Subject: filter fan for our switch cabinets

Hello,

We build steel switch cabinets for workshops and need a filter fan that sits low in the cabinet wall and blows filtered room air in. The warm air leaves through an outlet that we already have. We need 20,000 a year.

It goes into our standard square cut-out, 292 mm (+1, 0), in sheet of 1.5 to 2.5 mm. One fitter should mount it from outside, by hand and without tools. The front may be up to 360 mm square and stand out up to 20 mm from the wall. Inside we have 150 mm, measured from the wall's outer face. Please stay under 4 kg.

To carry off about 1.5 kW we need at least 450 m³/h through a clean filter of class G3, with the outlet open. The fan runs continuously in rooms up to 40 °C. Supply is 230 V, 50 Hz, behind a 3 A fuse, and it may draw 70 W at most. It must be earthed (class I), pass 1,500 V for one minute, and take our 0.75 mm² wires under screws.

We also sell the fan alone as a spare, so it must keep to the trade's frame: 225 × 225 × 80 mm, with 5.5 mm holes on a 170 mm square in both faces.

The rooms are dusty and things get splashed, so the mounted front must reach IP54. The 12 mm test finger, pushed with 10 N, must not reach the blades from either side, even with the filter out. Our customers change the filter from outside, without tools, with the supply off.

We know you as a firm with its own assembly hall and test bench, and with suppliers for sheet metal, turned and milled parts, castings, plastics, rubber, extrusions, wire goods, coatings and electrical components.

Regards,
Purchasing, cabinet division

# The design

**Where 150 mm of depth goes**

The spare-part rule fixes the fan at 80 mm deep, so I have about 70 mm left for filter, air path and guard. The first question is how the air gets from a square filter to a round fan.

The shortest layout puts the fan straight behind the filter. Then only the part of the mat in front of the 210 mm opening works: 450 m³/h through 0.035 m² is 3.6 m/s. The G3 mat I can buy loses 35 Pa at 2 m/s, so that is about 63 Pa. If a shroud lets the whole mat breathe, 283 mm square or 0.080 m², the speed is 1.6 m/s and the loss about 27 Pa. The shroud wins. It tapers over 30 mm, from 288 mm square to the fan's seat, which lies 48 mm behind the flange. With the fan and a guard 7.8 mm high, the unit reaches 136 mm behind the flange.

The 12 mm mat lies mostly within the flange and the collar behind it. In front of the wall there is then only a shallow louvred grille.

**Holding it in thin sheet, by hand**

Screws need tools. Separate spring clips would be six more pieces to fit. I mould six tongues into the frame, three on each side, that bend in as they pass the sheet and spring out behind it.

In a 293 mm cut-out with the frame pushed to one side, the hooks on the far side lose 1.2 mm of their hold. A 1.6 mm hook would lap the sheet there by only 0.4 mm, and if it slipped off, the fan could tip out of the wall with its leads live. I make the hook 2.6 mm deep, which leaves 1.4 mm. On a tongue 10 mm long from root to ledge, bending that far would strain the ABS by about 3%; on 13 mm it is about 2%.

The sheet varies by 1 mm. A stepped clip could offer a ledge for each thickness, but the whole hook is only 2.6 mm deep, so three steps would have about 0.9 mm each, less than the 1.2 mm that can be lost. I use one broad ledge, 3.6 mm from the flange, and let the seal take up the difference. The bead is 5.1 mm high in all, with 3.6 mm standing proud of its groove. In 1.5, 2 and 2.5 mm sheet it is squeezed by 1.5, 2 and 2.5 mm, which is 29, 39 and 49%. I choose a soft polyurethane foam to keep the push down. A 0.5 mm lip round the flange stops the bead from being crushed.

The weight hangs inside: 35 N about 70 mm behind the wall gives 2.4 N·m, which pulls the foot of the flange outward. The lowest clips sit 132 mm below centre and the top of the seal 156 mm above it, so the lower pair carries about 2.4 / 0.288 = 8 N. It adds to the seal's own pull, which I estimate at 50 to 150 N over the six clips. Ribs on all four sides, 291.6 mm across, centre the frame.

Frame and shroud are one injection moulding in flame-retardant ABS, since it surrounds mains parts. The clips draw straight because the flange has a window under each. Those windows are holes inside the seal, so a 1.5 mm kerb walls each one off and a rib on the grille closes it.

**Splashes, dust and fingers at the front**

The grille has 26 slats that slope down and outward, and air enters upward beneath them. The slats are 2 mm thick and leave a passage of about 4.7 mm. With 24 open rows of four 68 mm bays that is 0.031 m², or 4.0 m/s at 450 m³/h. The two mould halves form the openings between them without slides. Water that reaches the mat runs down to the foot, where the kerb is open, and out through two notches in the grille's underside. The same notches take the fingers that pull the grille off. It is held by four ramped catches, and two keys let it on one way only.

With grille and mat off, the fan's inlet would be open. A moulded grid with slots 8.8 mm wide stays screwed in place behind the mat. It also keeps the mat out of the blades.

**A motor inside the blades**

A motor with a shaft and the blades beyond it would need about 64 mm for the motor and 38 mm for the blades, 102 mm in an 80 mm frame. I buy an external-rotor motor, size 68, and put the blades round its rotor. The hub's screw heads then end 3.8 mm inside the outlet face. The working point I aim for is 0.12 N·m at 2,450 rpm, which is 0.12 × 257 = 31 W at the shaft and 62 W from the mains.

A one-piece plastic impeller would save welding. But the hub wraps the rotor, and a 2.5 mm plastic wall resists heat about as much as the 0.3 mm air gap under it, so it would nearly double the resistance there. I choose a cup drawn from 1.2 mm steel with seven pressed 1 mm steel blades spot-welded on. The tips run at 98.3 mm radius and clear the drafted bore by 2.0 mm at the leading edge and 2.7 mm at the trailing edge.

The housing is die-cast aluminium. It takes the motor's heat, gives the earth path, and carries the terminal strip and run capacitor within the 225 mm outline. A moulded housing would do neither of the first two. Four struts hold the motor plate. Motor and impeller weigh about 1.7 kg, and 17 N at 40 mm is 0.68 N·m; if two struts share it, each sees 0.34 N·m on about 44 mm³, or 8 MPa. Slides form the space between the flanges. One strut has a channel for the motor leads.

The strip's brass ends only 3.2 mm from the earthed ledge, round the corner of its body. A polyester film under it, wider than the ledge, brings that to at least 6.5 mm through air and 7 mm along surfaces.

The guard is ten steel rings welded to an X of paired wires, then plated. The rings leave 6.6 mm between them. The outermost opening, between the last ring and the bore, narrows to 10.4 mm because the outlet flare is only 4 mm deep.

**Putting it together**

The blades are pinned and welded to the hub, which is painted, balanced and screwed to the rotor. The motor goes into the housing, then capacitor, film, strip and motor leads. The seal is glued into the frame. The fan's screws are dropped in from the side and driven through the outlet flange's holes, which line up with them. They enter the same cored posts that take the grid's screws from the other end; the tips stay 4.8 mm apart. The capacitor and earth leads, guard, grid, mat and grille follow.

**Check against the brief**

- **Cut-out and sheet:** met at nominal sizes; the hold is to be tested, since the fan could tip out of the wall with its leads live if the clips slipped off. In a 293 mm cut-out with the frame pushed to one side, the ledge on the far side laps the sheet by 1.4 mm. In 2.5 mm sheet the seal is near the 50% I allow it. The tolerances of bead, groove and clips could take it past that and eat into the lap, so I have to add them up before release.
- **Mounting by hand:** to be tested. I estimate a push of 70 N in 1.5 mm sheet and 190 N in 2.5 mm, where the fitter should latch one side at a time. Clip strain is estimated at about 2%, also to be tested.
- **Front:** met, 324 mm square. It stands out about 17 mm at most, in 1.5 mm sheet.
- **Depth inside:** met, 134.7 mm at most from the wall's outer face.
- **Mass:** met, 3.55 kg.
- **Air flow:** to be tested; I estimate 530 m³/h through grille and clean mat.
- **Power and continuous running at 40 °C:** to be tested. The motor's rating is 62 W and 0.28 A, far below the fuse, and it has a thermal protector.
- **Earth and terminals:** met by design, with an earth screw on the bare casting and 3.5 mm terminal bores. The 1,500 V is to be tested, on every unit.
- **Spare fan frame:** met, 225 × 225 × 80 mm without the guard, holes as asked.
- **IP54:** to be tested. It depends on the grille's ribs closing the clip windows and on the foam keeping its squeeze as it creeps.
- **Test finger:** the openings meet it, 8.8 mm at the grid and 10.4 mm at the guard; the 10 N push is to be tested.
- **Filter change:** met without tools; I estimate about 20 N for each catch, to be tested.
- **20,000 a year:** not shown yet. The made pieces come from moulds, dies, press tools and wire-bending machines, which suit the number, but the cycle times and the hours for welding and assembly are still to be worked out.

design.py (build123d, millimetres) builds the pieces and their assembly, and ends with product, the parts list, where each made piece names the folder of its shop programs.

FILE: design.py
import math

from build123d import *


# Pieces are drawn about the fan's axis: z runs with the air from the fan's seat, y points up.
DRAFT = 1
ON_FLOOR = (Align.CENTER, Align.CENTER, Align.MIN)

# Base, for the trade cut-out: 292 square (+1, 0) in sheet of 1.5 to 2.5
WALL = 2.5
PANEL_Z = -48  # the face toward the cabinet
FLANGE, FLANGE_T = 320, 3
LIP_W, LIP_H = 1.3, 0.5
FRONT_Z, RIM_Z = PANEL_Z - FLANGE_T, PANEL_Z + LIP_H
COLLAR, COLLAR_END, CREASE_Z, CREASE_R = 288.2, 287.6, -30, 2.2
SEAT, SEAT_HOLE = 231, 210
CLIP_YS = (-132, 20, 132)
CLIP_W, CLIP_T, CLIP_SLOT = 16, 1.35, 1.7
CLIP_TIP, CLIP_ROOT_Z = 148.6, -31  # still laps the sheet by 1.4 in the widest cut-out, with the base pushed to one side
CLIP_NOSE, CLIP_HEEL_T, CLIP_HEEL_Z = 146, 1, -37  # the tongue tapers to its heel, to bend evenly
CLIP_GAP, TIP_GAP, NOSE_GAP = 3.6, 3.85, 2.2  # from the flange; the thinnest sheet squeezes the gasket by about 30%, the thickest by 50%
CLIP_WINDOW = (141, 151)
GUIDE_YS, GUIDE_TIP, GUIDE_W, GUIDE_L, GUIDE_RAMP = (-101, 0, 101), 145.8, 4.5, 8.5, 1.6
CORNER_PITCH, CORNER_HOLE, CORNER_SINK = 307, 4, 6.8
TAB_W, TAB_T, TAB_H = 13, 2, 4
POST_D, POST_HOLE, POST_Z = 9.2, 3.4, -36
TRAY, KERB_T, KERB_STOP = COLLAR - 2 * WALL, 1.5, 4  # the kerb stops short of the tray's floor
KEY_X, KEY_Y, KEY_W, KEY_H = 120, -152.5, 12, 8
GASKET_AT, GASKET_W, GASKET_H, GASKET_BEND = 156, 4, 3.6, 4
GROOVE_DEPTH = 1.5

# Grille, mat and grid
FACE, RIM_PLAY, RIM_LEAD = 324, 0.5, 0.6
SLATS, SLAT_PITCH, SLAT_RISE = 26, 11.7, 9
TIP_Z, ROOT_Z = -62.5, -55
BACK_Z, SLAT_T = -53, 2.6  # slat thickness along z
BAYS, BAY_PITCH, MULLION = 4, 70, 2
CATCH_Y, CATCH_W = -19, 10
CATCH_H, CATCH_SPAN, BARB = 2, 40, 1.2
NOTCH_X, NOTCH_W = 60, 40
MAT, MAT_T = 284, 12  # tight in its tray, and pinched by 2 between grille and grid
GRID, GRID_H, GRID_BAR = 275, 7, 1.8
GRID_COLUMNS, GRID_ROWS, EYE_T = 26, 5, 2

# Fan housing
FAN, FAN_DEPTH, FAN_CORNER_R, FAN_FLANGE = 225, 80, 130, 5
FAN_PITCH, FAN_HOLE = 170, 5.5  # the trade's hole square for 225 fans, in both flanges
RING_R, THROAT_R, MOUTH_R, FLARE_R = 103.5, 100, 106, 109
PAD_Z, RIB_TIP = 4.8, 114
GUARD_BOSS, GUARD_BOSS_R = 6.5, 6  # for thread-forming M6 screws, which lock themselves
ARROWS = ((3, 37, 21, 180), (-13, 42, 14, 90))  # tip's y and z, length, angle
STRUT_ANGLE, STRUT_W, STRUT_H = 211, 6, 7
CHANNEL_W, CHANNEL_H, WINDOW_R, LEAD_R = 6.5, 5.2, 112, 23
HUB_R, PLATE_Z, MOTOR_PCD = 40, 4, 58
LEDGE_ANGLE, LEDGE_R, LEDGE_Z, LEDGE_L, LEDGE_W = 208, 107, 38.5, 45, 26
EARTH_X, EARTH_H = 28.5, 1.5  # from the middle of the ledge
CAP_AT, CAP_Z, CAP_D, CAP_L = (-63, -100), 10.5, 25, 51
CAP_PLATE, CAP_STUD, CAP_RESIN, NUT_TRAP = 2, 10, 1.5, 13.2

# Motor: a bought external-rotor unit of size 68, with a spigot and four M4 at each end; 0.12 N m at 2450 rpm
STATOR_D, STATOR_FOOT_Z, STATOR_TOP = 68, 21, 62
ROTOR_D, ROTOR_Z, ROTOR_TOP = 92, 23, 71
PILOT_D, SPIGOT_H, MOTOR_THREAD = 20, 2.5, 8
SPIGOT_D = PILOT_D - 0.05
LEAD_RECESS = (16, 12, 7)

# Impeller: about 900 m3/h in free air and 530 through grille and mat
SLEEVE_D, SLEEVE_T, SLEEVE_Z, SLEEVE_BEND = 95, 1.2, 22, 3
BLADES, BLADE_T, TIP_R = 7, 1, 98.3
BLADE_PITCH, CAMBER_R, CAMBER_SKEW = 31, 150, 40  # the skewed camber makes the root steeper than the tip
ROOT_SPAN, TIP_SPAN = (-24, 24), (-20, 26)  # degrees from trailing to leading edge
BLADE_Z, FOOT_H, FOOT_BEND = 36, 14, 1.5
BLADE_SEAT = Pos(72, 0, BLADE_Z) * Rot(X=-BLADE_PITCH)
JIG_HOLES, JIG_D = ((-8, 50), (8, 40.5)), 3  # angle and z; pins through foot and hub set each blade for welding

# Guard
RINGS, RING_FIRST, RING_STEP, RING_WIRE = 10, 18.5, 8.4, 1.8
ARM_WIRE, ARM_SPAN, ARM_BEND_R = 2.3, 8.6, 3.5
ARM_RISE, ARM_KNEE, ARM_FOOT = 5.5, 105, 113.5
EYE_R = FAN_PITCH / math.sqrt(2)
WELD_SINK = 0.04  # the wires sink into each other as they are welded
LONG_FROM, SHORT_FROM = 0.5, 6.5  # the arms end free in the middle
ARM_Z = FAN_DEPTH + ARM_WIRE / 2
GUARD_Z = ARM_Z + ARM_RISE - (ARM_WIRE + RING_WIRE) / 2 + WELD_SINK

# Terminal strip
POLES, POLE_PITCH, STRIP_W, STRIP_H, BLOCK_H = 4, 10, 19, 15.5, 7.4
WIRE_Z, CLAMP_Y, INSERT_L, INSERT_W, INSERT_BORE = 3.9, 4.8, 15, 5.4, 3.5
UNDERLAY_W, UNDERLAY_T = LEDGE_W + 1, 0.35
LUG_T = 0.8  # under the earth screw

# Screws: head diameter and height
HEADS = {3: (5.6, 2.4), 4: (8, 3.1), 4.2: (8, 3.5), 6: (10.5, 3.3)}
WASHER_T, M4_WASHER_T, NUT_H = 0.8, 0.9, 6.8
CAP_PAD_Z = CAP_Z - WASHER_T
NUT_SEAT_Z = CAP_PAD_Z - CAP_PLATE


def polar(r, angle, z=0):
    return Vector(r, 0, z).rotate(Axis.Z, angle)


LEDGE = Plane(polar(LEDGE_R, LEDGE_ANGLE, LEDGE_Z), x_dir=(0, 0, 1), z_dir=polar(1, LEDGE_ANGLE))
LEDGE_HOLES = [(-POLE_PITCH, 0, 0), (POLE_PITCH, 0, 0), (EARTH_X, 0, EARTH_H)]
FAN_HOLES = [polar(EYE_R, 45 + 90 * k) for k in range(4)]
MOTOR_HOLES = [polar(MOTOR_PCD / 2, STRUT_ANGLE + 45 + 90 * k) for k in range(4)]
CATCHES = [Rot(Z=angle) * Pos(FLANGE / 2, along) for angle, along in ((0, CATCH_Y), (90, 0), (180, -CATCH_Y), (270, 0))]
BLADE_PLACES = [Rot(Z=k * 360 / BLADES) for k in range(BLADES)]
JIG_PINS = [Plane(polar(SLEEVE_D / 2, angle, z), z_dir=polar(1, angle)).location for angle, z in JIG_HOLES]
SLAT_YS = [FACE / 2 - SLAT_RISE - k * SLAT_PITCH for k in range(SLATS + 1)]  # the last is the foot band


def turned(profile, radius=0):
    """A solid of revolution from (r, z) corners, rounded by radius."""
    with BuildPart() as body:
        with BuildSketch(Plane.XZ) as section:
            Polygon(*profile, align=None)
            if radius:
                fillet(section.vertices(), radius)
        revolve(axis=Axis.Z)
    return body.part


def band(r0, r1, z, height, radius=0):
    return turned([(r0, z), (r1, z), (r1, z + height), (r0, z + height)], radius)


def square_hull(rows, corner):
    """A solid through rounded squares, given as (z, side)."""
    with BuildPart() as hull:
        for z, side in rows:
            with BuildSketch(Plane.XY.offset(z)):
                RectangleRounded(side, side, corner)
        loft(ruled=True)
    return hull.part


def at_clips(margin, to_z, taper):
    """A block at each clip, larger than its window by margin, from the grille's back to to_z."""
    with BuildPart() as blocks:
        with BuildSketch(Plane.XY.offset(BACK_Z)):
            with Locations([(side * sum(CLIP_WINDOW) / 2, y) for side in (-1, 1) for y in CLIP_YS]):
                Rectangle(CLIP_WINDOW[1] - CLIP_WINDOW[0] + 2 * margin, CLIP_W + 2 * (CLIP_SLOT + margin))
        extrude(amount=to_z - BACK_Z, taper=taper)
    return blocks.part


def clip_windows():
    return at_clips(0, CLIP_ROOT_Z, DRAFT)


def base_room():
    """The mat's tray and the shroud's inside, walled off from the clips' windows."""
    mitre = 0.9
    room = square_hull([(BACK_Z, TRAY), (CREASE_Z - mitre, COLLAR_END - 2 * WALL), (-WALL, SEAT - 2 * mitre)], 1.5)
    return room - at_clips(KERB_T, CREASE_Z + 6, -DRAFT)


def wall_clip():
    """A tongue with one broad ledge; the gasket's pull splays it until its nose lies on the cut-out's edge."""
    root, back = COLLAR_END / 2, CLIP_NOSE - CLIP_HEEL_T
    hook = [(CLIP_TIP, TIP_GAP), (CLIP_NOSE, CLIP_GAP), (CLIP_NOSE, NOSE_GAP), (back + 0.15, NOSE_GAP)]
    with BuildPart() as clip:
        with BuildSketch(Plane.XZ):
            Polygon((root, CLIP_ROOT_Z), *[(x, PANEL_Z + gap) for x, gap in hook], (back, CLIP_HEEL_Z), (root - CLIP_T, CLIP_ROOT_Z), align=None)
        extrude(amount=CLIP_W, both=True)
        with BuildSketch(Plane.XY.offset(CLIP_ROOT_Z)):
            Rectangle(FLANGE, CLIP_W)
        extrude(amount=PANEL_Z - CLIP_ROOT_Z, taper=DRAFT, mode=Mode.INTERSECT)
    return clip.part


def guide_ribs():  # they centre the base in the cut-out
    with BuildPart() as ribs:
        with BuildSketch(Plane.XY.offset(PANEL_Z)):
            with PolarLocations(0, 4), Locations([(GUIDE_TIP, y) for y in GUIDE_YS]):
                Rectangle(3, GUIDE_W, align=(Align.MAX, Align.CENTER))
        extrude(amount=GUIDE_L, taper=DRAFT)
        ends = ribs.edges().group_by(Axis.Z)[-1]
        chamfer(ends.filter_by(lambda e: max(map(abs, e.center())) > GUIDE_TIP - 0.5), GUIDE_RAMP)
    return ribs.part


def catch_ramp():  # leads a catch of the grille over the flange's edge
    with BuildPart() as ramp:
        with BuildSketch(Plane.XZ):
            Polygon((0, FRONT_Z), (-2.4, FRONT_Z), (-2.3, BACK_Z), (-1.4, BACK_Z), align=None)
        extrude(amount=CATCH_W / 2, both=True)
    return ramp.part


def gasket_path(z):
    """The bead's centre line, which steps inboard of the corner holes."""
    step = GASKET_AT - 2 * GASKET_BEND - 0.5
    with BuildSketch() as outline:
        Rectangle(2 * GASKET_AT, 2 * step)
        Rectangle(2 * step, 2 * GASKET_AT)
        fillet(outline.vertices(), GASKET_BEND)
    return Pos(Z=z) * outline.wire()


def make_gasket():
    with BuildPart() as gasket:
        with BuildSketch(Plane.XZ):
            with Locations((GASKET_AT, PANEL_Z)):
                Ellipse(GASKET_W / 2, GASKET_H)
                Rectangle(GASKET_W, GASKET_W, align=(Align.CENTER, Align.MAX), mode=Mode.SUBTRACT)
                Trapezoid(GASKET_W, GROOVE_DEPTH, 85, rotation=180, align=(Align.CENTER, Align.MIN))
        sweep(path=gasket_path(PANEL_Z))
    return gasket.part


def make_base():
    with BuildPart() as base:
        with BuildSketch(Plane.XY.offset(FRONT_Z)):
            RectangleRounded(FLANGE, FLANGE, 1.5)
        extrude(amount=RIM_Z - FRONT_Z, taper=DRAFT)
        with Locations((0, 0, PANEL_Z)):  # leaves a lip, which keeps the gasket from being crushed
            Box(FLANGE - 2 * LIP_W, FLANGE - 2 * LIP_W, LIP_H, align=ON_FLOOR, mode=Mode.SUBTRACT)
        shroud = square_hull([(FRONT_Z, COLLAR), (CREASE_Z, COLLAR_END), (0, SEAT)], 4).solid()
        add(shroud.fillet(CREASE_R, shroud.edges().group_by(Axis.Z)[2]))
        add(guide_ribs())
        with BuildSketch(Plane.XY.offset(FRONT_Z)):  # kerb round mat and windows, open at the foot, where the tray drains
            with Locations((0, (KERB_T + KERB_STOP) / 2)):
                Rectangle(TRAY + 2 * KERB_T, TRAY + KERB_T - KERB_STOP)
        extrude(amount=BACK_Z - FRONT_Z, taper=DRAFT)
        add(at_clips(KERB_T, FRONT_Z, -DRAFT))
        with BuildSketch(Plane.XY.offset(FRONT_Z)):  # keys that only the grille's foot has room for
            with Locations((-KEY_X, KEY_Y), (KEY_X, KEY_Y)):
                Rectangle(KEY_W, KERB_T)
        extrude(amount=-KEY_H, taper=DRAFT)
        add([place * catch_ramp() for place in CATCHES])
        add(base_room(), mode=Mode.SUBTRACT)
        add(clip_windows(), mode=Mode.SUBTRACT)
        clips = [Pos(Y=y) * wall_clip() for y in CLIP_YS]
        add([*clips, *(clip.mirror(Plane.YZ) for clip in clips)])  # those of the far side
        with BuildSketch():  # tabs that locate the fan
            with PolarLocations((FAN + TAB_T) / 2 + 0.3, 4):
                Rectangle(TAB_T, TAB_W)
        extrude(amount=TAB_H, taper=DRAFT)
        with BuildSketch(Plane.XY.offset(-WALL)):  # posts for the screws of fan and grid
            with Locations(FAN_HOLES):
                Circle(POST_D / 2)
        extrude(amount=POST_Z + WALL, taper=0.6)
        with BuildSketch():
            Circle(SEAT_HOLE / 2)
        extrude(amount=-WALL, taper=3, mode=Mode.SUBTRACT)
        with Locations(FAN_HOLES):  # cored from both ends
            add(turned([(0, 0), (POST_HOLE / 2, 0), (POST_HOLE / 2 - 0.17, POST_Z / 2), (POST_HOLE / 2, POST_Z), (0, POST_Z)]), mode=Mode.SUBTRACT)
        with Locations(-Plane.XY.offset(FRONT_Z)), GridLocations(CORNER_PITCH, CORNER_PITCH, 2, 2):
            CounterSinkHole(CORNER_HOLE / 2, CORNER_SINK / 2, FLANGE_T, 90)
        add(make_gasket(), mode=Mode.SUBTRACT)
        with Locations(CATCHES), Locations((0, 0, PANEL_Z - CATCH_H)):
            Box(2 * LIP_W, CATCH_W + 3 * RIM_PLAY, CATCH_H + LIP_H, align=ON_FLOOR, mode=Mode.SUBTRACT)
    return base.part


def grille_hull():
    """The stepped outside of the grille."""
    steps = [(FACE / 2, RIM_Z)]
    for y in SLAT_YS[:-1]:
        steps += [(y + SLAT_RISE, ROOT_Z), (y + 0.3, TIP_Z), (y - 0.3, TIP_Z), (y - 0.7, ROOT_Z)]
    steps += [(SLAT_YS[-1] + SLAT_RISE, ROOT_Z), (SLAT_YS[-1], TIP_Z), (-FACE / 2, TIP_Z), (-FACE / 2, RIM_Z)]
    with BuildPart() as hull:
        with BuildSketch(Plane.XY.offset(RIM_Z)):
            RectangleRounded(FACE, FACE, 2)
        extrude(amount=TIP_Z - RIM_Z, taper=DRAFT)
        with BuildSketch(Plane.YZ):
            Polygon(*steps, align=None)
        extrude(amount=FACE, both=True, mode=Mode.INTERSECT)
    return hull.part


def hollow(section, x0, x1):
    """A hollow of a (y, z) section behind the grille's face, with drafted ends."""
    with BuildPart() as room:
        with BuildSketch(Plane.YZ.offset(x0)):
            Polygon(*section, align=None)
        extrude(amount=x1 - x0, dir=(1, 0, 0))
        with BuildSketch(Plane.XY.offset(BACK_Z)):
            with Locations(((x0 + x1) / 2, 0)):
                Rectangle(x1 - x0, FACE)
        extrude(amount=TIP_Z - BACK_Z, taper=DRAFT, mode=Mode.INTERSECT)
    return room.part


def catch_slots():  # they free the rim to spring at each catch, and lie outside kerb and gasket
    with BuildPart() as slots:
        with BuildSketch(Plane.XY.offset(TIP_Z)):
            with Locations(CATCHES), Locations((RIM_PLAY + 0.2, 0)):
                Rectangle(2.4, CATCH_SPAN, align=(Align.MAX, Align.CENTER))
        extrude(amount=PANEL_Z - CATCH_H + BARB - TIP_Z, taper=0.6)
    return slots.part


def grille_catch():  # ramped both ways
    seat, root = PANEL_Z - CATCH_H, RIM_PLAY + 0.8
    with BuildPart() as catch:
        with BuildSketch(Plane.XZ):
            Polygon((root, seat - root), (root, RIM_Z), (RIM_PLAY, RIM_Z), (-BARB, seat + BARB), align=None)
        extrude(amount=CATCH_W / 2, both=True)
    return catch.part


def make_grille():
    inner, edge = TIP_Z + SLAT_T, FLANGE / 2 - 1
    slope = SLAT_RISE / (ROOT_Z - TIP_Z)
    heel = ((BACK_Z - inner) * slope, BACK_Z)
    louvre = [heel, (-1.6, BACK_Z), (-1.5, ROOT_Z - 1), (-1, inner - 1 / slope)]
    step = [heel, (1, BACK_Z), (1.2, inner + 2), (2 * slope, inner + 2)]
    head = [(edge - SLAT_YS[0], BACK_Z), *step[1:]]
    foot = [heel, (-edge - SLAT_YS[-1], BACK_Z), (0.2 - edge - SLAT_YS[-1], inner), (0, inner)]
    bay = hollow(louvre, (MULLION - BAY_PITCH) / 2, (BAY_PITCH - MULLION) / 2)
    border = hollow(step, (BAYS * BAY_PITCH + MULLION) / 2, edge)
    lids = at_clips(KERB_T, TIP_Z, -DRAFT) - at_clips(0, TIP_Z, DRAFT)  # ribs that land on the kerb round each clip window
    borders = [cell for y in SLAT_YS[2:-1] for cell in (Pos(Y=y) * border - lids).solids()]
    louvres = [Pos(Y=y) * place * bay for y in SLAT_YS[2:-1] for place in GridLocations(BAY_PITCH, 0, BAYS, 1)]  # down to the mat's foot
    blind = [Pos(Y=SLAT_YS[row]) * hollow(section, -edge, edge) for row, section in ((0, head), (1, step), (-1, foot))]
    recess = FLANGE + 2 * RIM_PLAY
    with BuildPart() as grille:
        add(grille_hull())
        add(square_hull([(FRONT_Z, recess), (RIM_Z - RIM_LEAD, recess + 0.1), (RIM_Z, recess + 2 * RIM_LEAD)], 1), mode=Mode.SUBTRACT)  # laps the flange
        with BuildSketch(Plane.XY.offset(FRONT_Z)):
            RectangleRounded(2 * edge + 0.4, 2 * edge + 0.4, 0.5)
        extrude(amount=BACK_Z - FRONT_Z, taper=DRAFT, mode=Mode.SUBTRACT)
        with BuildSketch(Plane.XY.offset(RIM_Z)):  # notches in the underside let water out, and fingers in to pull it off
            with Locations((-NOTCH_X, -FLANGE / 2), (NOTCH_X, -FLANGE / 2)):
                Rectangle(NOTCH_W, 6)
        extrude(amount=inner - RIM_Z, taper=3, mode=Mode.SUBTRACT)
        add(catch_slots(), mode=Mode.SUBTRACT)
        add([place * grille_catch() for place in CATCHES])
        add([*louvres, *blind, *borders, *(cell.mirror(Plane.YZ) for cell in borders)], mode=Mode.SUBTRACT)
    return grille.part


def make_mat():  # the trade's cut pad
    with BuildPart() as mat:
        with BuildSketch():
            RectangleRounded(MAT, MAT, 2)
        extrude(amount=MAT_T)
    return mat.part


def make_grid():  # keeps mat and fingers off the blades
    with BuildPart() as window:
        with BuildSketch(Plane.XY.offset(GRID_H)):
            Rectangle(GRID / GRID_COLUMNS - GRID_BAR, GRID / GRID_ROWS - WALL)
        extrude(amount=-GRID_H, taper=DRAFT)
    with BuildPart() as grid:
        with BuildSketch():
            RectangleRounded(GRID + 2, GRID + 2, 2)
        extrude(amount=GRID_H, taper=DRAFT)
        with GridLocations(GRID / GRID_COLUMNS, GRID / GRID_ROWS, GRID_COLUMNS, GRID_ROWS):
            add(window, mode=Mode.SUBTRACT)
        with Locations(FAN_HOLES):  # sunk eyes for its screws
            Cone(6.7, 6.5, GRID_H, align=ON_FLOOR)
            Cone(4.8, 4.6, GRID_H - EYE_T, align=ON_FLOOR, mode=Mode.SUBTRACT)
            Cylinder(2.25, GRID_H, align=ON_FLOOR, mode=Mode.SUBTRACT)
    return grid.part


def air_way():
    """The fan's bore: drafted, with a flare at each end; the outlet's is short, so that no finger passes under the guard."""
    return turned([(0, 0), (MOUTH_R, 0), (THROAT_R, STRUT_H), (THROAT_R + 1.4, FAN_DEPTH - 4), (MOUTH_R, FAN_DEPTH), (0, FAN_DEPTH)])


def capacitor_seat(radius):
    """The outline of the capacitor's pad, which widens toward the ring."""
    with BuildSketch() as seat:
        with Locations(CAP_AT):
            Circle(radius)
            Trapezoid(2 * radius + 2, 32, 90 - math.degrees(math.atan(1 / 32)), rotation=180, align=(Align.CENTER, Align.MAX))
    return seat.sketch


def arrows():
    """Raised arrows on the ring, for the way of turning and of the air."""
    with BuildPart() as relief:
        with BuildSketch(Plane.YZ):
            for y, z, length, angle in ARROWS:
                with Locations(Pos(y, z) * Rot(Z=angle)):
                    Polygon((0, 0), (-5, 3.5), (-5, 1.5), (-length, 1.5), (-length, -1.5), (-5, -1.5), (-5, -3.5), align=None)
        extrude(amount=-FLARE_R)
        add(band(RING_R - 1, RING_R + 0.4, 0, FAN_DEPTH), mode=Mode.INTERSECT)
    return relief.part


def housing_hull():
    """The outside of the fan housing, still solid."""
    rim, knee = FAN_FLANGE - 0.7, FAN_FLANGE + 7
    half = [(0, 0), (FAN_CORNER_R + 1, 0), (FAN_CORNER_R + 1, rim), (FLARE_R, FAN_FLANGE), (RING_R, knee)]
    with BuildPart() as hull:
        with BuildSketch(Plane.XZ) as section:
            Polygon(*half, *[(r, FAN_DEPTH - z) for r, z in reversed(half)], align=None)
            fillet(section.vertices().filter_by_position(Axis.X, RING_R - 1, FLARE_R + 1), 3)
        revolve(axis=Axis.Z)
        with BuildSketch() as outline:
            Rectangle(FAN, FAN)
            Circle(FAN_CORNER_R, mode=Mode.INTERSECT)
            fillet(outline.vertices(), 20)
        extrude(amount=FAN_DEPTH, mode=Mode.INTERSECT)
        with BuildSketch(Plane.XY.offset(2)) as ribs:
            with PolarLocations(RIB_TIP, 4, 45):
                Trapezoid(6.4, 13, 85, rotation=-90, align=(Align.CENTER, Align.MAX))
            Circle(RING_R - 0.1)
            fillet(ribs.vertices().filter_by(lambda v: abs(v.Y) > 1), 1.5)
        extrude(amount=FAN_DEPTH - 4)
        with Locations([hole + (0, 0, PAD_Z - 1) for hole in FAN_HOLES]):  # flats under the screw heads
            Cone(5.2, 4.4, 1, align=ON_FLOOR)
        with BuildSketch(Plane.XY.offset(FAN_DEPTH - GUARD_BOSS)):  # bosses for the guard's screws
            with PolarLocations(EYE_R, 4, 45):
                Circle(GUARD_BOSS_R)
                Rectangle(GUARD_BOSS_R, GUARD_BOSS_R, rotation=135, align=Align.MIN)
        extrude(amount=3)
        with BuildSketch(Plane.XY.offset(2)):
            add(capacitor_seat(CAP_D / 2 - 0.5))
        extrude(amount=CAP_PAD_Z - 2)
        for depth, shift, grow in ((0, 0, 0), (6, -1.5, 4.5)):  # ledge for the strip, leaning with its slide
            with BuildSketch(LEDGE.offset(-depth)):
                with Locations((0, shift)):
                    RectangleRounded(LEDGE_L + grow / 4, LEDGE_W + grow, 1.5)
        loft(ruled=True)
        for height, shift, radius in ((EARTH_H, 0, 3.5), (-4.5, -2.3, 4.8)):  # earth boss
            with BuildSketch(LEDGE.offset(height)):
                with Locations((EARTH_X, shift)):
                    Circle(radius)
        loft(ruled=True)
        add(arrows())
    return hull.part


def housing_casting():
    with BuildPart() as recess:  # for the heads of the motor's screws
        Cone(HUB_R - 3, HUB_R - 4, PLATE_Z, align=ON_FLOOR)
        fillet(recess.edges().sort_by(Axis.Z)[-1], 1.5)
    with BuildPart() as casting:
        add(housing_hull())
        add(air_way(), mode=Mode.SUBTRACT)
        with BuildSketch(Plane.XY.offset(STRUT_H)) as spider:  # motor plate on four struts
            Circle(HUB_R)
            with PolarLocations(0, 4, STRUT_ANGLE):
                Rectangle(MOUTH_R + 1, STRUT_W, align=(Align.MIN, Align.CENTER))
            Rectangle(MOUTH_R + 1, CHANNEL_W + 5, rotation=STRUT_ANGLE, align=(Align.MIN, Align.CENTER))
            fillet([v for v in spider.vertices() if Vector(v).length < HUB_R + 2], 5)
        extrude(amount=-STRUT_H, taper=4)
        add(recess, mode=Mode.SUBTRACT)
        with BuildSketch():  # channel for the motor leads
            with PolarLocations((LEAD_R + WINDOW_R) / 2, 1, STRUT_ANGLE):
                Rectangle(WINDOW_R - LEAD_R, CHANNEL_W)
        channel = extrude(amount=CHANNEL_H, taper=5, mode=Mode.PRIVATE).solid()
        add(channel.fillet(1.5, channel.edges().group_by(Axis.Z)[-1]), mode=Mode.SUBTRACT)
        with BuildSketch():  # its two windows
            with Locations(polar(LEAD_R, STRUT_ANGLE)):
                SlotOverall(18, 11, rotation=STRUT_ANGLE)
            with Locations(polar(WINDOW_R, STRUT_ANGLE)):
                SlotOverall(13, 9, rotation=STRUT_ANGLE)
        extrude(amount=10, taper=4, mode=Mode.SUBTRACT)
        with BuildSketch():  # pocket for the capacitor's nut
            add(capacitor_seat(CAP_D / 2 - 3.3))
            Circle(MOUTH_R + 2, mode=Mode.SUBTRACT)
        extrude(amount=NUT_SEAT_Z, taper=4, mode=Mode.SUBTRACT)
        with BuildSketch(Plane.XY.offset(NUT_SEAT_Z)):  # two jaws hold the nut, so that the capacitor screws in and out by hand
            with Locations(CAP_AT), PolarLocations(NUT_TRAP / 2, 2):
                Rectangle(3.5, 9, align=(Align.MIN, Align.CENTER))
        extrude(amount=-NUT_SEAT_Z, taper=3)
    return casting.part


def make_fan_housing():
    with BuildPart() as housing:
        add(housing_casting())
        with Locations(FAN_HOLES):
            Cylinder(FAN_HOLE / 2, FAN_FLANGE, align=ON_FLOOR, mode=Mode.SUBTRACT)
        with Locations([hole + (0, 0, FAN_DEPTH) for hole in FAN_HOLES]):
            Hole(FAN_HOLE / 2, GUARD_BOSS)
        Hole(PILOT_D / 2)  # centres the motor
        with Locations(MOTOR_HOLES):
            Hole(2.25)
        with Locations(CAP_AT):
            Cylinder(4.25, CAP_Z, align=ON_FLOOR, mode=Mode.SUBTRACT)
        with Locations(LEDGE), Locations(LEDGE_HOLES):  # M3 for strip and earth
            Hole(1.5, 9)
    return housing.part


def make_motor_stator():  # windings and bearings lie inside
    with BuildPart() as stator:
        add(turned([(0, STRUT_H - SPIGOT_H), (SPIGOT_D / 2, STRUT_H - SPIGOT_H), (SPIGOT_D / 2, STRUT_H), (HUB_R, STRUT_H),
                    (HUB_R, STATOR_FOOT_Z), (STATOR_D / 2, STATOR_FOOT_Z), (STATOR_D / 2, STATOR_TOP), (0, STATOR_TOP)]))
        with BuildSketch(Plane.XY.offset(STRUT_H)):  # the leads come out of a recess
            with PolarLocations(LEAD_R, 1, STRUT_ANGLE):
                RectangleRounded(*LEAD_RECESS[:2], 2)
        extrude(amount=LEAD_RECESS[2], mode=Mode.SUBTRACT)
        with Locations([hole + (0, 0, STRUT_H) for hole in MOTOR_HOLES]):
            Cylinder(2, MOTOR_THREAD, align=ON_FLOOR, mode=Mode.SUBTRACT)
    return stator.part


def make_motor_rotor():
    with BuildPart() as rotor:
        add(band(0, ROTOR_D / 2, ROTOR_Z, ROTOR_TOP - ROTOR_Z))
        fillet(rotor.edges().sort_by(Axis.Z)[-1], SLEEVE_BEND + 1)
        add(band(0, SPIGOT_D / 2, ROTOR_TOP, SPIGOT_H))
        Cylinder(STATOR_D / 2 + 0.05, STATOR_TOP + 0.05, align=ON_FLOOR, mode=Mode.SUBTRACT)
        with Locations([hole + (0, 0, ROTOR_TOP) for hole in MOTOR_HOLES]):
            Hole(2, MOTOR_THREAD)
    return rotor.part


def sleeve_form(wall, from_z=SLEEVE_Z):
    """The inside of the hub, grown by wall."""
    with BuildPart() as form:
        add(band(0, SLEEVE_D / 2 - SLEEVE_T + wall, from_z, ROTOR_TOP + wall - from_z))
        fillet(form.edges().sort_by(Axis.Z)[-1], SLEEVE_BEND + wall)
    return form.part


def make_sleeve():  # a drawn cup that bottoms on the rotor's end and centres on its spigot
    with BuildPart() as sleeve:
        add(sleeve_form(SLEEVE_T))
        add(sleeve_form(0), mode=Mode.SUBTRACT)
        Hole(PILOT_D / 2)
        with Locations(MOTOR_HOLES):
            Hole(2.25)
        with Locations(BLADE_PLACES), Locations(JIG_PINS):
            Cylinder(JIG_D / 2, 4 * SLEEVE_T, mode=Mode.SUBTRACT)
    return sleeve.part


def camber(grow):
    """The cylinder on which a blade's middle surface lies, grown in radius."""
    axis = Plane((-120, 0, CAMBER_R), x_dir=(0, 0, 1), z_dir=(1, 0, 0))
    return BLADE_SEAT * Rot(Z=-CAMBER_SKEW) * Solid.make_cylinder(CAMBER_R + grow, 240, axis)


def blade_form(wall):
    """The room between a blade's hollow face and its foot, grown by wall."""
    root = SLEEVE_D / 2 + BLADE_T - wall
    with BuildPart() as form:
        with Locations((68, 0)):
            Box(84, 110, FAN_DEPTH + 10, align=ON_FLOOR)
        add(camber(wall - BLADE_T / 2), mode=Mode.INTERSECT)
        Cylinder(root, 4 * FAN_DEPTH, rotation=(0, 0, 180), mode=Mode.SUBTRACT)
        fillet(form.edges().sort_by_distance((root, 0, BLADE_Z))[0], FOOT_BEND + wall)
    return form.part


def make_blade():  # its foot is bent up to lie on the hub
    with BuildPart() as blade:
        with BuildSketch() as outline:
            with BuildLine():
                hub = CenterArc((0, 0), SLEEVE_D / 2 - 1, ROOT_SPAN[0], ROOT_SPAN[1] - ROOT_SPAN[0])
                tip = CenterArc((0, 0), TIP_R, TIP_SPAN[0], TIP_SPAN[1] - TIP_SPAN[0])
                Line(hub @ 0, tip @ 0)
                RadiusArc(hub @ 1, tip @ 1, -90)
            make_face()
            fillet(outline.vertices().sort_by(Axis.X)[-2:], 5)
        extrude(amount=FAN_DEPTH)
        add(blade_form(BLADE_T), mode=Mode.INTERSECT)
        add([blade_form(0), Pos(Z=FOOT_H) * camber(0)], mode=Mode.SUBTRACT)
        with Locations(JIG_PINS):
            Cylinder(JIG_D / 2, 4 * BLADE_T, mode=Mode.SUBTRACT)
    return blade.part


def make_guard_ring(k):  # rolled and butt welded; drawn without its seam
    with BuildPart() as ring:
        Torus(RING_FIRST + k * RING_STEP, RING_WIRE / 2)
    return ring.part


def make_guard_arm(start):
    """A hairpin of wire, cranked down to the eye that takes its screw."""
    y = ARM_SPAN / 2
    leg = [(start, ARM_RISE), (ARM_KNEE, ARM_RISE), (ARM_FOOT, 0), (EYE_R, 0)]
    with BuildPart() as arm:
        with BuildLine():
            FilletPolyline([(x, -y, z) for x, z in leg], radius=ARM_BEND_R)
            ThreePointArc((EYE_R, -y), (EYE_R + y, 0), (EYE_R, y))
            FilletPolyline([(x, y, z) for x, z in reversed(leg)], radius=ARM_BEND_R)
        with BuildSketch(Plane.YZ.offset(start)):
            with Locations((-y, ARM_RISE)):
                Circle(ARM_WIRE / 2)
        sweep()
    return arm.part


def make_screw(d, length, point=0.12, lobes=4):
    """Pan head with a cross or six-lobe recess; point is the length of its tip in diameters."""
    head, high = HEADS[d]
    with BuildPart() as screw:
        with BuildSketch(Plane.XZ):
            with BuildLine():
                Polyline((0.3 * head, high), (0, high), (0, -length), (d * (0.5 - min(point, 0.4)), -length), (d / 2, point * d - length),
                         (d / 2, 0), (head / 2, 0), (head / 2, 0.4 * high))
                RadiusArc((head / 2, 0.4 * high), (0.3 * head, high), -high)
            make_face()
        revolve(axis=Axis.Z)
        for k in range(lobes // 2):
            with BuildSketch(Plane.XZ.rotated((0, 0, k * 360 / lobes))):
                Polygon((-0.26 * head, high), (-0.08 * head, 0.4 * high), (0.08 * head, 0.4 * high), (0.26 * head, high), align=None)
            extrude(amount=0.1 * d, both=True, mode=Mode.SUBTRACT)
    return screw.part


def make_nut():  # ISO 4032 M8
    with BuildPart() as nut:
        with BuildSketch():
            RegularPolygon(6.5, 6, major_radius=False, rotation=30)
            Circle(4, mode=Mode.SUBTRACT)
        extrude(amount=NUT_H)
    return nut.part


def make_capacitor():
    with BuildPart() as case:
        Cylinder(CAP_D / 2, CAP_L - CAP_RESIN, align=ON_FLOOR)
        fillet(case.edges().sort_by(Axis.Z)[0], 1.5)
        Cylinder(4, CAP_STUD, align=(Align.CENTER, Align.CENTER, Align.MAX))  # M8 stud
    return case.part


def make_capacitor_resin():
    with BuildPart() as resin:
        with Locations((0, 0, CAP_L - CAP_RESIN)):
            Cylinder(CAP_D / 2, CAP_RESIN, align=ON_FLOOR)
        fillet(resin.edges().sort_by(Axis.Z)[-1], 1.4)
    return resin.part


def make_underlay():
    with BuildPart() as underlay:
        with BuildSketch():
            RectangleRounded(LEDGE_L, UNDERLAY_W, 1.5)
            with Locations(LEDGE_HOLES[:2]):
                Circle(1.6, mode=Mode.SUBTRACT)
        extrude(amount=UNDERLAY_T)
    return underlay.part


def make_strip_body():
    with BuildPart() as body:
        Box(POLES * POLE_PITCH - 1, 6.4, BLOCK_H, align=ON_FLOOR)
        with GridLocations(POLE_PITCH, 0, POLES, 1):
            Box(POLE_PITCH - 2, STRIP_W, BLOCK_H, align=ON_FLOOR)
        with GridLocations(POLE_PITCH, 2 * CLAMP_Y, POLES, 2):  # towers round the clamp screws
            Cylinder(3.1, STRIP_H, align=ON_FLOOR)
            with Locations((0, 0, WIRE_Z)):
                Cylinder(2.4, STRIP_H, align=ON_FLOOR, mode=Mode.SUBTRACT)
        with Locations((0, 0, WIRE_Z)), GridLocations(POLE_PITCH, 0, POLES, 1):
            Box(INSERT_W, STRIP_W, INSERT_W, mode=Mode.SUBTRACT)
        with GridLocations(POLE_PITCH, 0, POLES - 1, 1):
            Hole(1.6)
    return body.part


def make_strip_terminal():
    with BuildPart() as terminal:
        Box(INSERT_W, INSERT_L, INSERT_W)
        with GridLocations(0, 2 * CLAMP_Y, 1, 2):  # clamp screws, turned down
            Cylinder(1.5, 8, align=ON_FLOOR)
            with Locations((0, 0, 8)):
                Cylinder(2.3, 2)
                Box(5, 0.8, 2, align=ON_FLOOR, mode=Mode.SUBTRACT)
        Cylinder(INSERT_BORE / 2, INSERT_L, rotation=(90, 0, 0), mode=Mode.SUBTRACT)
    return terminal.part


def make_lock_washer(bore, outside, thick=WASHER_T):  # drawn flat, without slit or teeth
    return band(bore / 2, outside / 2, 0, thick)

if __name__ == "__main__":
    AXIS = Pos(Z=FACE / 2) * Plane.YZ.location
    SHELF = AXIS * LEDGE.location
    STRIP = SHELF * Pos(Z=UNDERLAY_T)
    STRUT = AXIS * Rot(Z=STRUT_ANGLE)
    CAP = AXIS * Pos(*CAP_AT, CAP_Z)
    POLE_XS = [(k - (POLES - 1) / 2) * POLE_PITCH for k in range(POLES)]
    blade, terminal = make_blade(), make_strip_terminal()
    long_arm, short_arm = make_guard_arm(LONG_FROM), make_guard_arm(SHORT_FROM)
    tapping, six_lobe = make_screw(4.2, 19, 0.8), make_screw(4.2, 19, 0.8, 6)
    m3, m4, m4_short, m6 = make_screw(3, 14), make_screw(4, 10), make_screw(4, 8), make_screw(6, 14)
    m3_washer, m4_washer = make_lock_washer(3.1, 6.2), make_lock_washer(4.1, 7.6, M4_WASHER_T)
    assembly = Compound(children=[
        AXIS * make_base(),  # Base-1
        AXIS * make_gasket(),  # Gasket-1
        AXIS * make_grille(),  # Grille-1
        AXIS * Pos(Z=BACK_Z) * make_mat(),  # Filter mat-1
        AXIS * Pos(Z=POST_Z - GRID_H) * make_grid(),  # Mat grid-1
        *[AXIS * Pos(hole) * Pos(Z=POST_Z - EYE_T) * Rot(X=180) * tapping for hole in FAN_HOLES],  # Grid screw
        AXIS * make_fan_housing(),  # Fan housing-1
        *[AXIS * Pos(hole) * Pos(Z=PAD_Z) * six_lobe for hole in FAN_HOLES],  # Fan screw
        AXIS * make_motor_stator(),  # Motor stator-1
        AXIS * make_motor_rotor(),  # Motor rotor-1
        *[AXIS * Pos(hole) * Pos(Z=PLATE_Z - M4_WASHER_T) * m4_washer for hole in MOTOR_HOLES],  # Carrier washer
        *[AXIS * Pos(hole) * Pos(Z=PLATE_Z - M4_WASHER_T) * Rot(X=180) * m4 for hole in MOTOR_HOLES],  # Carrier screw
        AXIS * make_sleeve(),  # Hub sleeve-1
        *[AXIS * place * blade for place in BLADE_PLACES],  # Fan blade
        *[AXIS * Pos(hole) * Pos(Z=ROTOR_TOP + SLEEVE_T) * m4_washer for hole in MOTOR_HOLES],  # Hub washer
        *[AXIS * Pos(hole) * Pos(Z=ROTOR_TOP + SLEEVE_T + M4_WASHER_T) * m4_short for hole in MOTOR_HOLES],  # Hub screw
        *[AXIS * Rot(Z=a) * Pos(Z=ARM_Z) * long_arm for a in (45, 225)],  # Long guard arm
        *[AXIS * Rot(Z=a) * Pos(Z=ARM_Z) * short_arm for a in (135, 315)],  # Short guard arm
        AXIS * Pos(Z=GUARD_Z) * make_guard_ring(0),  # Guard ring 1-1
        AXIS * Pos(Z=GUARD_Z) * make_guard_ring(1),  # Guard ring 2-1
        AXIS * Pos(Z=GUARD_Z) * make_guard_ring(2),  # Guard ring 3-1
        AXIS * Pos(Z=GUARD_Z) * make_guard_ring(3),  # Guard ring 4-1
        AXIS * Pos(Z=GUARD_Z) * make_guard_ring(4),  # Guard ring 5-1
        AXIS * Pos(Z=GUARD_Z) * make_guard_ring(5),  # Guard ring 6-1
        AXIS * Pos(Z=GUARD_Z) * make_guard_ring(6),  # Guard ring 7-1
        AXIS * Pos(Z=GUARD_Z) * make_guard_ring(7),  # Guard ring 8-1
        AXIS * Pos(Z=GUARD_Z) * make_guard_ring(8),  # Guard ring 9-1
        AXIS * Pos(Z=GUARD_Z) * make_guard_ring(9),  # Guard ring 10-1
        *[AXIS * Pos(hole) * Pos(Z=FAN_DEPTH + ARM_WIRE) * m6 for hole in FAN_HOLES],  # Guard screw
        CAP * make_capacitor(),  # Capacitor-1
        CAP * make_capacitor_resin(),  # Capacitor resin-1
        CAP * Pos(Z=-WASHER_T) * make_lock_washer(8.4, 15),  # Capacitor washer-1
        CAP * Pos(Z=-CAP_PLATE - WASHER_T - NUT_H) * make_nut(),  # Capacitor nut-1
        SHELF * make_underlay(),  # Strip underlay-1
        STRIP * make_strip_body(),  # Terminal strip-1
        *[STRIP * Pos(x, 0, WIRE_Z) * terminal for x in POLE_XS],  # Terminal
        *[STRIP * Pos(hole) * Pos(Z=BLOCK_H) * m3_washer for hole in LEDGE_HOLES[:2]],  # Strip washer
        *[STRIP * Pos(hole) * Pos(Z=BLOCK_H + WASHER_T) * m3 for hole in LEDGE_HOLES[:2]],  # Strip screw
        SHELF * Pos(EARTH_X, 0, EARTH_H) * make_lock_washer(3.2, 6),  # Lock washer-1
        SHELF * Pos(EARTH_X, 0, EARTH_H + WASHER_T + LUG_T) * make_screw(3, 8),  # Earth screw-1
    ])

    def copies(name, count):
        return [f"{name}-{k + 1}" for k in range(count)]

    def made(name, material, finish):
        return {name: {"folder": name.lower().replace(" ", "_"), "material": material, "finish": finish}}

    def plated(name, grams):
        return {"bought": name, "material": "zinc steel", "finish": "zinc steel", "grams": grams}

    def put(names, way, travel):
        return {"put": names, "from": way, "travel": travel}

    def on(frame, *point):
        return (frame * Pos(*point)).position

    def tapped(z0, z1):
        return [{"male": False, "d": 4, "pitch": 0.7, "from": hole + (0, 0, z0), "to": hole + (0, 0, z1)} for hole in MOTOR_HOLES]

    def pole(number, side, shift=0):
        """A wire's end in the strip: side 1 is the supply's, -1 the fan's, whose leads have ferrules."""
        return {"on": f"Terminal-{number}", "by": "screw" if side > 0 else "ferrule", "fitted_in_place": True, "out": Plane(STRIP).y_dir * side,
                "at": on(STRIP, POLE_XS[number - 1] + shift, side * INSERT_L / 2, WIRE_Z)}

    def lead(copy, at, out, **words):
        return {"on": copy, "by": "lead", "at": at, "out": out, **words}

    def hanging(*points):
        return Edge.make_spline(points).positions([k / 20 for k in range(21)])

    INSIDE, OUTSIDE = Vector(1, 0, 0), Vector(-1, 0, 0)
    ALONG, ACROSS, OFF_LEDGE = Plane(STRUT).x_dir, Plane(STRUT).y_dir, Plane(STRIP).z_dir
    GREY = "#cfd0cb plastic"
    MOTOR = "external-rotor motor, size 68, 230 V 50 Hz 62 W, 2450 rpm, for 2 uF, class F, with thermal protector and leads"
    CAPACITOR = "motor run capacitor 2 uF 450 V, 25 x 51, leads, M8 stud"
    TERMINALS = "terminal strip, 4 poles, pitch 10, 450 V, 32 A"
    rings = [f"Guard ring {k + 1}-1" for k in range(RINGS)]
    arms = copies("Long guard arm", 2) + copies("Short guard arm", 2)
    blades = copies("Fan blade", BLADES)
    clips = {f"{name} clip {k + 1}": (side, y) for name, side in (("near", -1), ("far", 1)) for k, y in enumerate(CLIP_YS)}
    product = {
        "name": "Enclosure filter fan",
        "yearly": 20000,
        "pieces": {
            **made("Base", "ABS V0", GREY),
            **made("Grille", "ABS V0", GREY),
            **made("Mat grid", "ABS V0", GREY),
            **made("Gasket", "foam", "black rubber"),  # soft skinned polyurethane, 15 kPa at 25%, so that a hand latches the clips
            **made("Fan housing", "aluminium A380", "aluminium"),
            **made("Strip underlay", "polyester film", "clear"),
            **made("Hub sleeve", "steel DC01", "black paint"),
            **made("Fan blade", "steel DC01", "black paint"),
            **made("Long guard arm", "cold-heading steel C10C", "chrome"),
            **made("Short guard arm", "cold-heading steel C10C", "chrome"),
            **{name: entry for ring in rings for name, entry in made(ring[:-2], "cold-heading steel C10C", "chrome").items()},
            "Filter mat": {"bought": "filter mat G3, polyester nonwoven 250 g/m2, 284 x 284 x 12, 35 Pa at 2 m/s", "material": "nonwoven fabric",
                           "finish": "white fabric", "grams": 20},
            "Motor stator": {"bought": MOTOR, "material": "aluminium, steel and copper", "finish": "aluminium", "grams": 720,
                             "threads": tapped(STRUT_H, STRUT_H + MOTOR_THREAD)},
            "Motor rotor": {"bought": MOTOR, "material": "steel", "finish": "black paint", "grams": 580,
                            "threads": tapped(ROTOR_TOP, ROTOR_TOP - MOTOR_THREAD)},
            "Capacitor": {"bought": CAPACITOR, "material": "pp filled with film and resin", "finish": "white plastic", "grams": 37,
                          "threads": [{"male": True, "d": 8, "pitch": 1.25, "from": [0, 0, -CAP_STUD], "to": [0, 0, 0]}]},
            "Capacitor resin": {"bought": CAPACITOR, "material": "cast epoxy", "finish": "black plastic", "grams": 1},
            "Terminal strip": {"bought": TERMINALS, "material": "PA6 V0", "finish": "white plastic", "grams": 4},
            "Terminal": {"bought": TERMINALS, "material": "brass", "finish": "nickel", "grams": 2.5},
            "Capacitor nut": {"bought": "ISO4032 M8"},
            "Grid screw": {"bought": "TAPPING 4.2x19"},
            "Fan screw": {**plated("tapping screw ISO 14585 ST4.2 x 19, pan head, Torx T20", 2.2),
                          "threads": [{"male": True, "d": 4.2, "pitch": -1.4, "from": [0, 0, 0], "to": [0, 0, -19]}]},
            "Carrier screw": {"bought": "ISO7045 M4x10"},
            "Hub screw": {"bought": "ISO7045 M4x8"},
            "Guard screw": {**plated("thread-forming screw M6 x 14, DIN 7500 thread, button head", 4.2),
                            "threads": [{"male": True, "d": 6, "pitch": -1, "from": [0, 0, 0], "to": [0, 0, -14]}]},
            "Strip screw": {"bought": "ISO7045 M3x14"},
            "Earth screw": {"bought": "ISO7045 M3x8"},
            "Lock washer": plated("serrated lock washer M3, DIN 6798", 0.1),
            "Capacitor washer": plated("serrated lock washer M8, DIN 6798", 0.7),
            "Strip washer": plated("spring lock washer M3, DIN 127 B, 3.1 x 6.2 x 0.8", 0.11),
            "Carrier washer": plated("spring lock washer M4, DIN 127 B, 4.1 x 7.6 x 0.9", 0.19),
            "Hub washer": plated("spring lock washer M4, DIN 127 B, 4.1 x 7.6 x 0.9", 0.19),
        },
        "bodies": {
            "frame": ["Base-1"],
            "rotor": ["Motor rotor-1", "Hub sleeve-1", *blades, *copies("Hub washer", 4), *copies("Hub screw", 4)],
        },
        "joins": [
            ["Gasket-1", "Base-1", "glue"],
            ["Grille-1", "Base-1", "snap"],  # four ramped catches of about 20 N each
            *[[name, "Hub sleeve-1", "weld"] for name in blades],  # three spot welds in each foot
            *[[ring, arm, "weld"] for ring in rings for arm in arms],  # resistance welds at the crossings
        ],
        "joints": [{"name": "spin", "type": "hinge", "on": "frame", "moves": "rotor", "at": on(AXIS, 0, 0, BLADE_Z), "axis": INSIDE}],
        "limbs": [{"name": name, "of": "Base-1", "at": on(AXIS, side * (COLLAR_END - CLIP_T) / 2, y, CLIP_ROOT_Z), "axis": [0, 0, side], "range": [0, 11.5],
                   "box": [[side * 145.5 - 3.5, y - CLIP_W / 2 - 0.5, PANEL_Z + 1], [side * 145.5 + 3.5, y + CLIP_W / 2 + 0.5, CLIP_ROOT_Z - 0.1]]}
                  for name, (side, y) in clips.items()],
        "order": [
            {"group": "guard", "steps": [{"put": rings}, *[put([arm], INSIDE, 20) for arm in arms]]},
            {"group": "impeller", "steps": [
                {"put": ["Hub sleeve-1"]},
                *[put([name], Plane(AXIS * place).x_dir, 30) for name, place in zip(blades, BLADE_PLACES)]]},
            {"group": "motor", "steps": [
                {"put": ["Motor stator-1", "Motor rotor-1"]},
                put(["@impeller"], INSIDE, 70),
                put(copies("Hub washer", 4), INSIDE, 20),
                put(copies("Hub screw", 4), INSIDE, 20)]},
            {"group": "fan", "steps": [
                {"put": ["Fan housing-1"]},
                put(["@motor"], INSIDE, 90),
                put(copies("Carrier washer", 4), OUTSIDE, 20),
                put(copies("Carrier screw", 4), OUTSIDE, 20),
                put(["Capacitor nut-1"], OUTSIDE, 20),
                {"put": ["Capacitor washer-1"], "path": [[2, 0, 0], [0, 0, -40]]},
                {"put": ["Capacitor-1", "Capacitor resin-1"], "path": [[CAP_STUD + 0.1, 0, 0], [0, 0, -40]]},
                put(["Strip underlay-1"], OFF_LEDGE, 40),
                put(["Terminal strip-1", *copies("Terminal", POLES)], OFF_LEDGE, 40),
                put(copies("Strip washer", 2), OFF_LEDGE, 40),
                put(copies("Strip screw", 2), OFF_LEDGE, 40)]},
            {"put": ["Base-1"]},
            put(["Gasket-1"], INSIDE, 70),
            put(["@fan"], INSIDE, 30),
            # The fan's screws are dropped in from the side; the T20 blade, 4.5 across, comes through the outlet flange's holes.
            {"put": copies("Fan screw", 2), "path": [[20, 0, 0], [0, 0, 50]]},
            {"put": ["Fan screw-3", "Fan screw-4"], "path": [[20, 0, 0], [0, 0, -50]]},
            put(["Lock washer-1"], OFF_LEDGE, 40),
            put(["Earth screw-1"], OFF_LEDGE, 40),
            put(["@guard"], INSIDE, 20),
            put(copies("Guard screw", 4), INSIDE, 30),
            put(["Mat grid-1"], OUTSIDE, 30),
            put(copies("Grid screw", 4), OUTSIDE, 40),
            put(["Filter mat-1"], OUTSIDE, 30),
            put(["Grille-1"], OUTSIDE, 30),
        ],
        "harnesses": [
            {"name": "Motor leads", "after": "Strip screw-1",
             "ends": {"motor": lead("Motor stator-1", on(STRUT, LEAD_R - LEAD_RECESS[0] / 2, 0, STRUT_H + 3), 3 * ALONG + OUTSIDE, row=ACROSS),
                      "line": pole(1, -1), "neutral": pole(2, -1, -1), "phase": pole(3, -1, -1)},
             "holds": {"hub": {"tie": "Fan housing-1", "at": on(STRUT, 55, 0, 2.7), "along": ALONG},
                       "rim": {"tie": "Fan housing-1", "at": on(STRUT, 92, 0, 2.7), "along": ALONG},
                       "fork": {"at": [10, -96, 97], "along": [0.1, 0.2, -1]}},
             "runs": [{"via": ["motor", 41.5, on(STRUT, 32, 0, 2.7), "hub", 37.5, "rim", 32, on(STRUT, 108, -1, 2.8), on(STRUT, 113, 0, 7), "fork"],
                       "cover": "sleeve"},
                      {"via": ["fork", 0, [10, -95, 86], [15, -95, 77], [24, -94, 77], [25, -90, 88], "line"], "dressed": True},
                      {"via": ["fork", 0, [12, -92, 86], [20, -91, 75], [30, -91, 78], [32, -89, 89], "neutral"], "dressed": True},
                      {"via": ["fork", 0, [14, -98, 88], [24, -98, 80], [35, -96, 80], [41, -90, 90], "phase"], "dressed": True}],
             "wires": [["L", "line.1", "motor.1", "0.5 mm2 silicone brown", 0.28],
                       ["N", "neutral.1", "motor.2", "0.5 mm2 silicone black", 0.12],
                       ["AUX", "phase.1", "motor.3", "0.5 mm2 silicone blue", 0.22]]},
            {"name": "Capacitor leads", "after": "Earth screw-1",  # each shares a twin ferrule with a motor lead; drawn as two
             "ends": {"a": lead("Capacitor resin-1", on(CAP, -4, -2, CAP_L), INSIDE), "b": lead("Capacitor resin-1", on(CAP, -4, 4, CAP_L), INSIDE),
                      "neutral": pole(2, -1, 1), "phase": pole(3, -1, 1)},
             "runs": [{"via": ["a", 0, [70, -67, 60], [70, -81, 65], [58, -82, 68], [45, -84, 66], [35, -87, 75], "neutral"], "dressed": True},
                      {"via": ["b", 0, [72, -67, 66], [70, -90, 74], [66, -88, 92], [53, -86, 91], [50, -90, 66], [35, -99, 66],
                               [36, -92, 80], "phase"], "dressed": True}],
             "wires": [["N", "a.1", "neutral.1", "0.75 mm2 black", 0.22], ["AUX", "b.1", "phase.1", "0.75 mm2 black", 0.22]]},
            {"name": "Earth lead", "after": "Earth screw-1",
             "ends": {"pole": pole(4, -1),
                      "lug": {"on": "Earth screw-1", "by": "ring M3", "at": on(SHELF, EARTH_X, 0, EARTH_H + WASHER_T),
                              "out": -Plane(STRIP).y_dir, "row": OFF_LEDGE}},
             "runs": [{"via": ["pole", 0, [50, -93, 91], [42, -100, 83], [46, -101, 73], [55, -101, 70], [64, -97, 81], "lug"], "dressed": True}],
             "wires": [["PE", "pole.1", "lug.1", "0.75 mm2 yellow"]]},
            {"name": "Supply leads",  # the cabinet brings the 3 A fuse, the earth core for pole 4 and the cable tie
             "ends": {"line": pole(1, 1), "neutral": pole(2, 1),
                      "mains L": {"by": "open", "at": [-70, -230, 44], "out": [30, 6, -10]},
                      "mains N": {"by": "open", "at": [-15, -241, 10], "out": [20, 10, 9]}},
             "runs": [{"via": ["line", 0, *hanging((22, -112, 125), (18, -134, 120), (12, -160, 101), (7, -184, 76), (0, -202, 50),
                                                   (-12, -220, 26), (-40, -224, 33)), "mains L"], "dressed": True},
                      {"via": ["neutral", 0, *hanging((32, -113, 124), (26, -141, 114), (22, -171, 93), (20, -190, 66), (16, -209, 42),
                                                      (5, -229, 23)), "mains N"], "dressed": True}],
             "wires": [["L", "mains L.1", "line.1", "0.75 mm2 black", 0.28], ["N", "mains N.1", "neutral.1", "0.75 mm2 black", 0.28]]},
        ],
        "show": [{"move": dict.fromkeys(clips, 11.5), "seconds": 0.7}, {"move": dict.fromkeys(clips, 0), "seconds": 0.3},
                 {"move": {"spin": 1440}, "seconds": 5, "steady": True}],
        "stands": False,
        "mounted": ["Base-1"],
        "part_of": "switch cabinet",
        "spec": {
            "volts": 230, "amps": 0.28, "hz": 50, "watts": 62, "watts_lost": 30, "cooling": "AF", "grams": 3550,
            "ka": 1.5,  # broken by the cabinet's fuse
            "ip": "IP54",  # of the front alone, once it is mounted
            "size": [150, FACE, FACE],
            "mates": [["Base-1", "cut-out 292 x 292"], ["Fan housing-1", "holes 170"]],
            "swap": {"pull": OUTSIDE, "grip": "Grille-1", "release": "catches", "live": False, "tools": False},  # to change the mat
            "flows": [{"of": "air", "bar": 0.0014, "in": on(AXIS, 30, 0, TIP_Z), "out": on(AXIS, 73, 0, FAN_DEPTH)}],
        },
    }
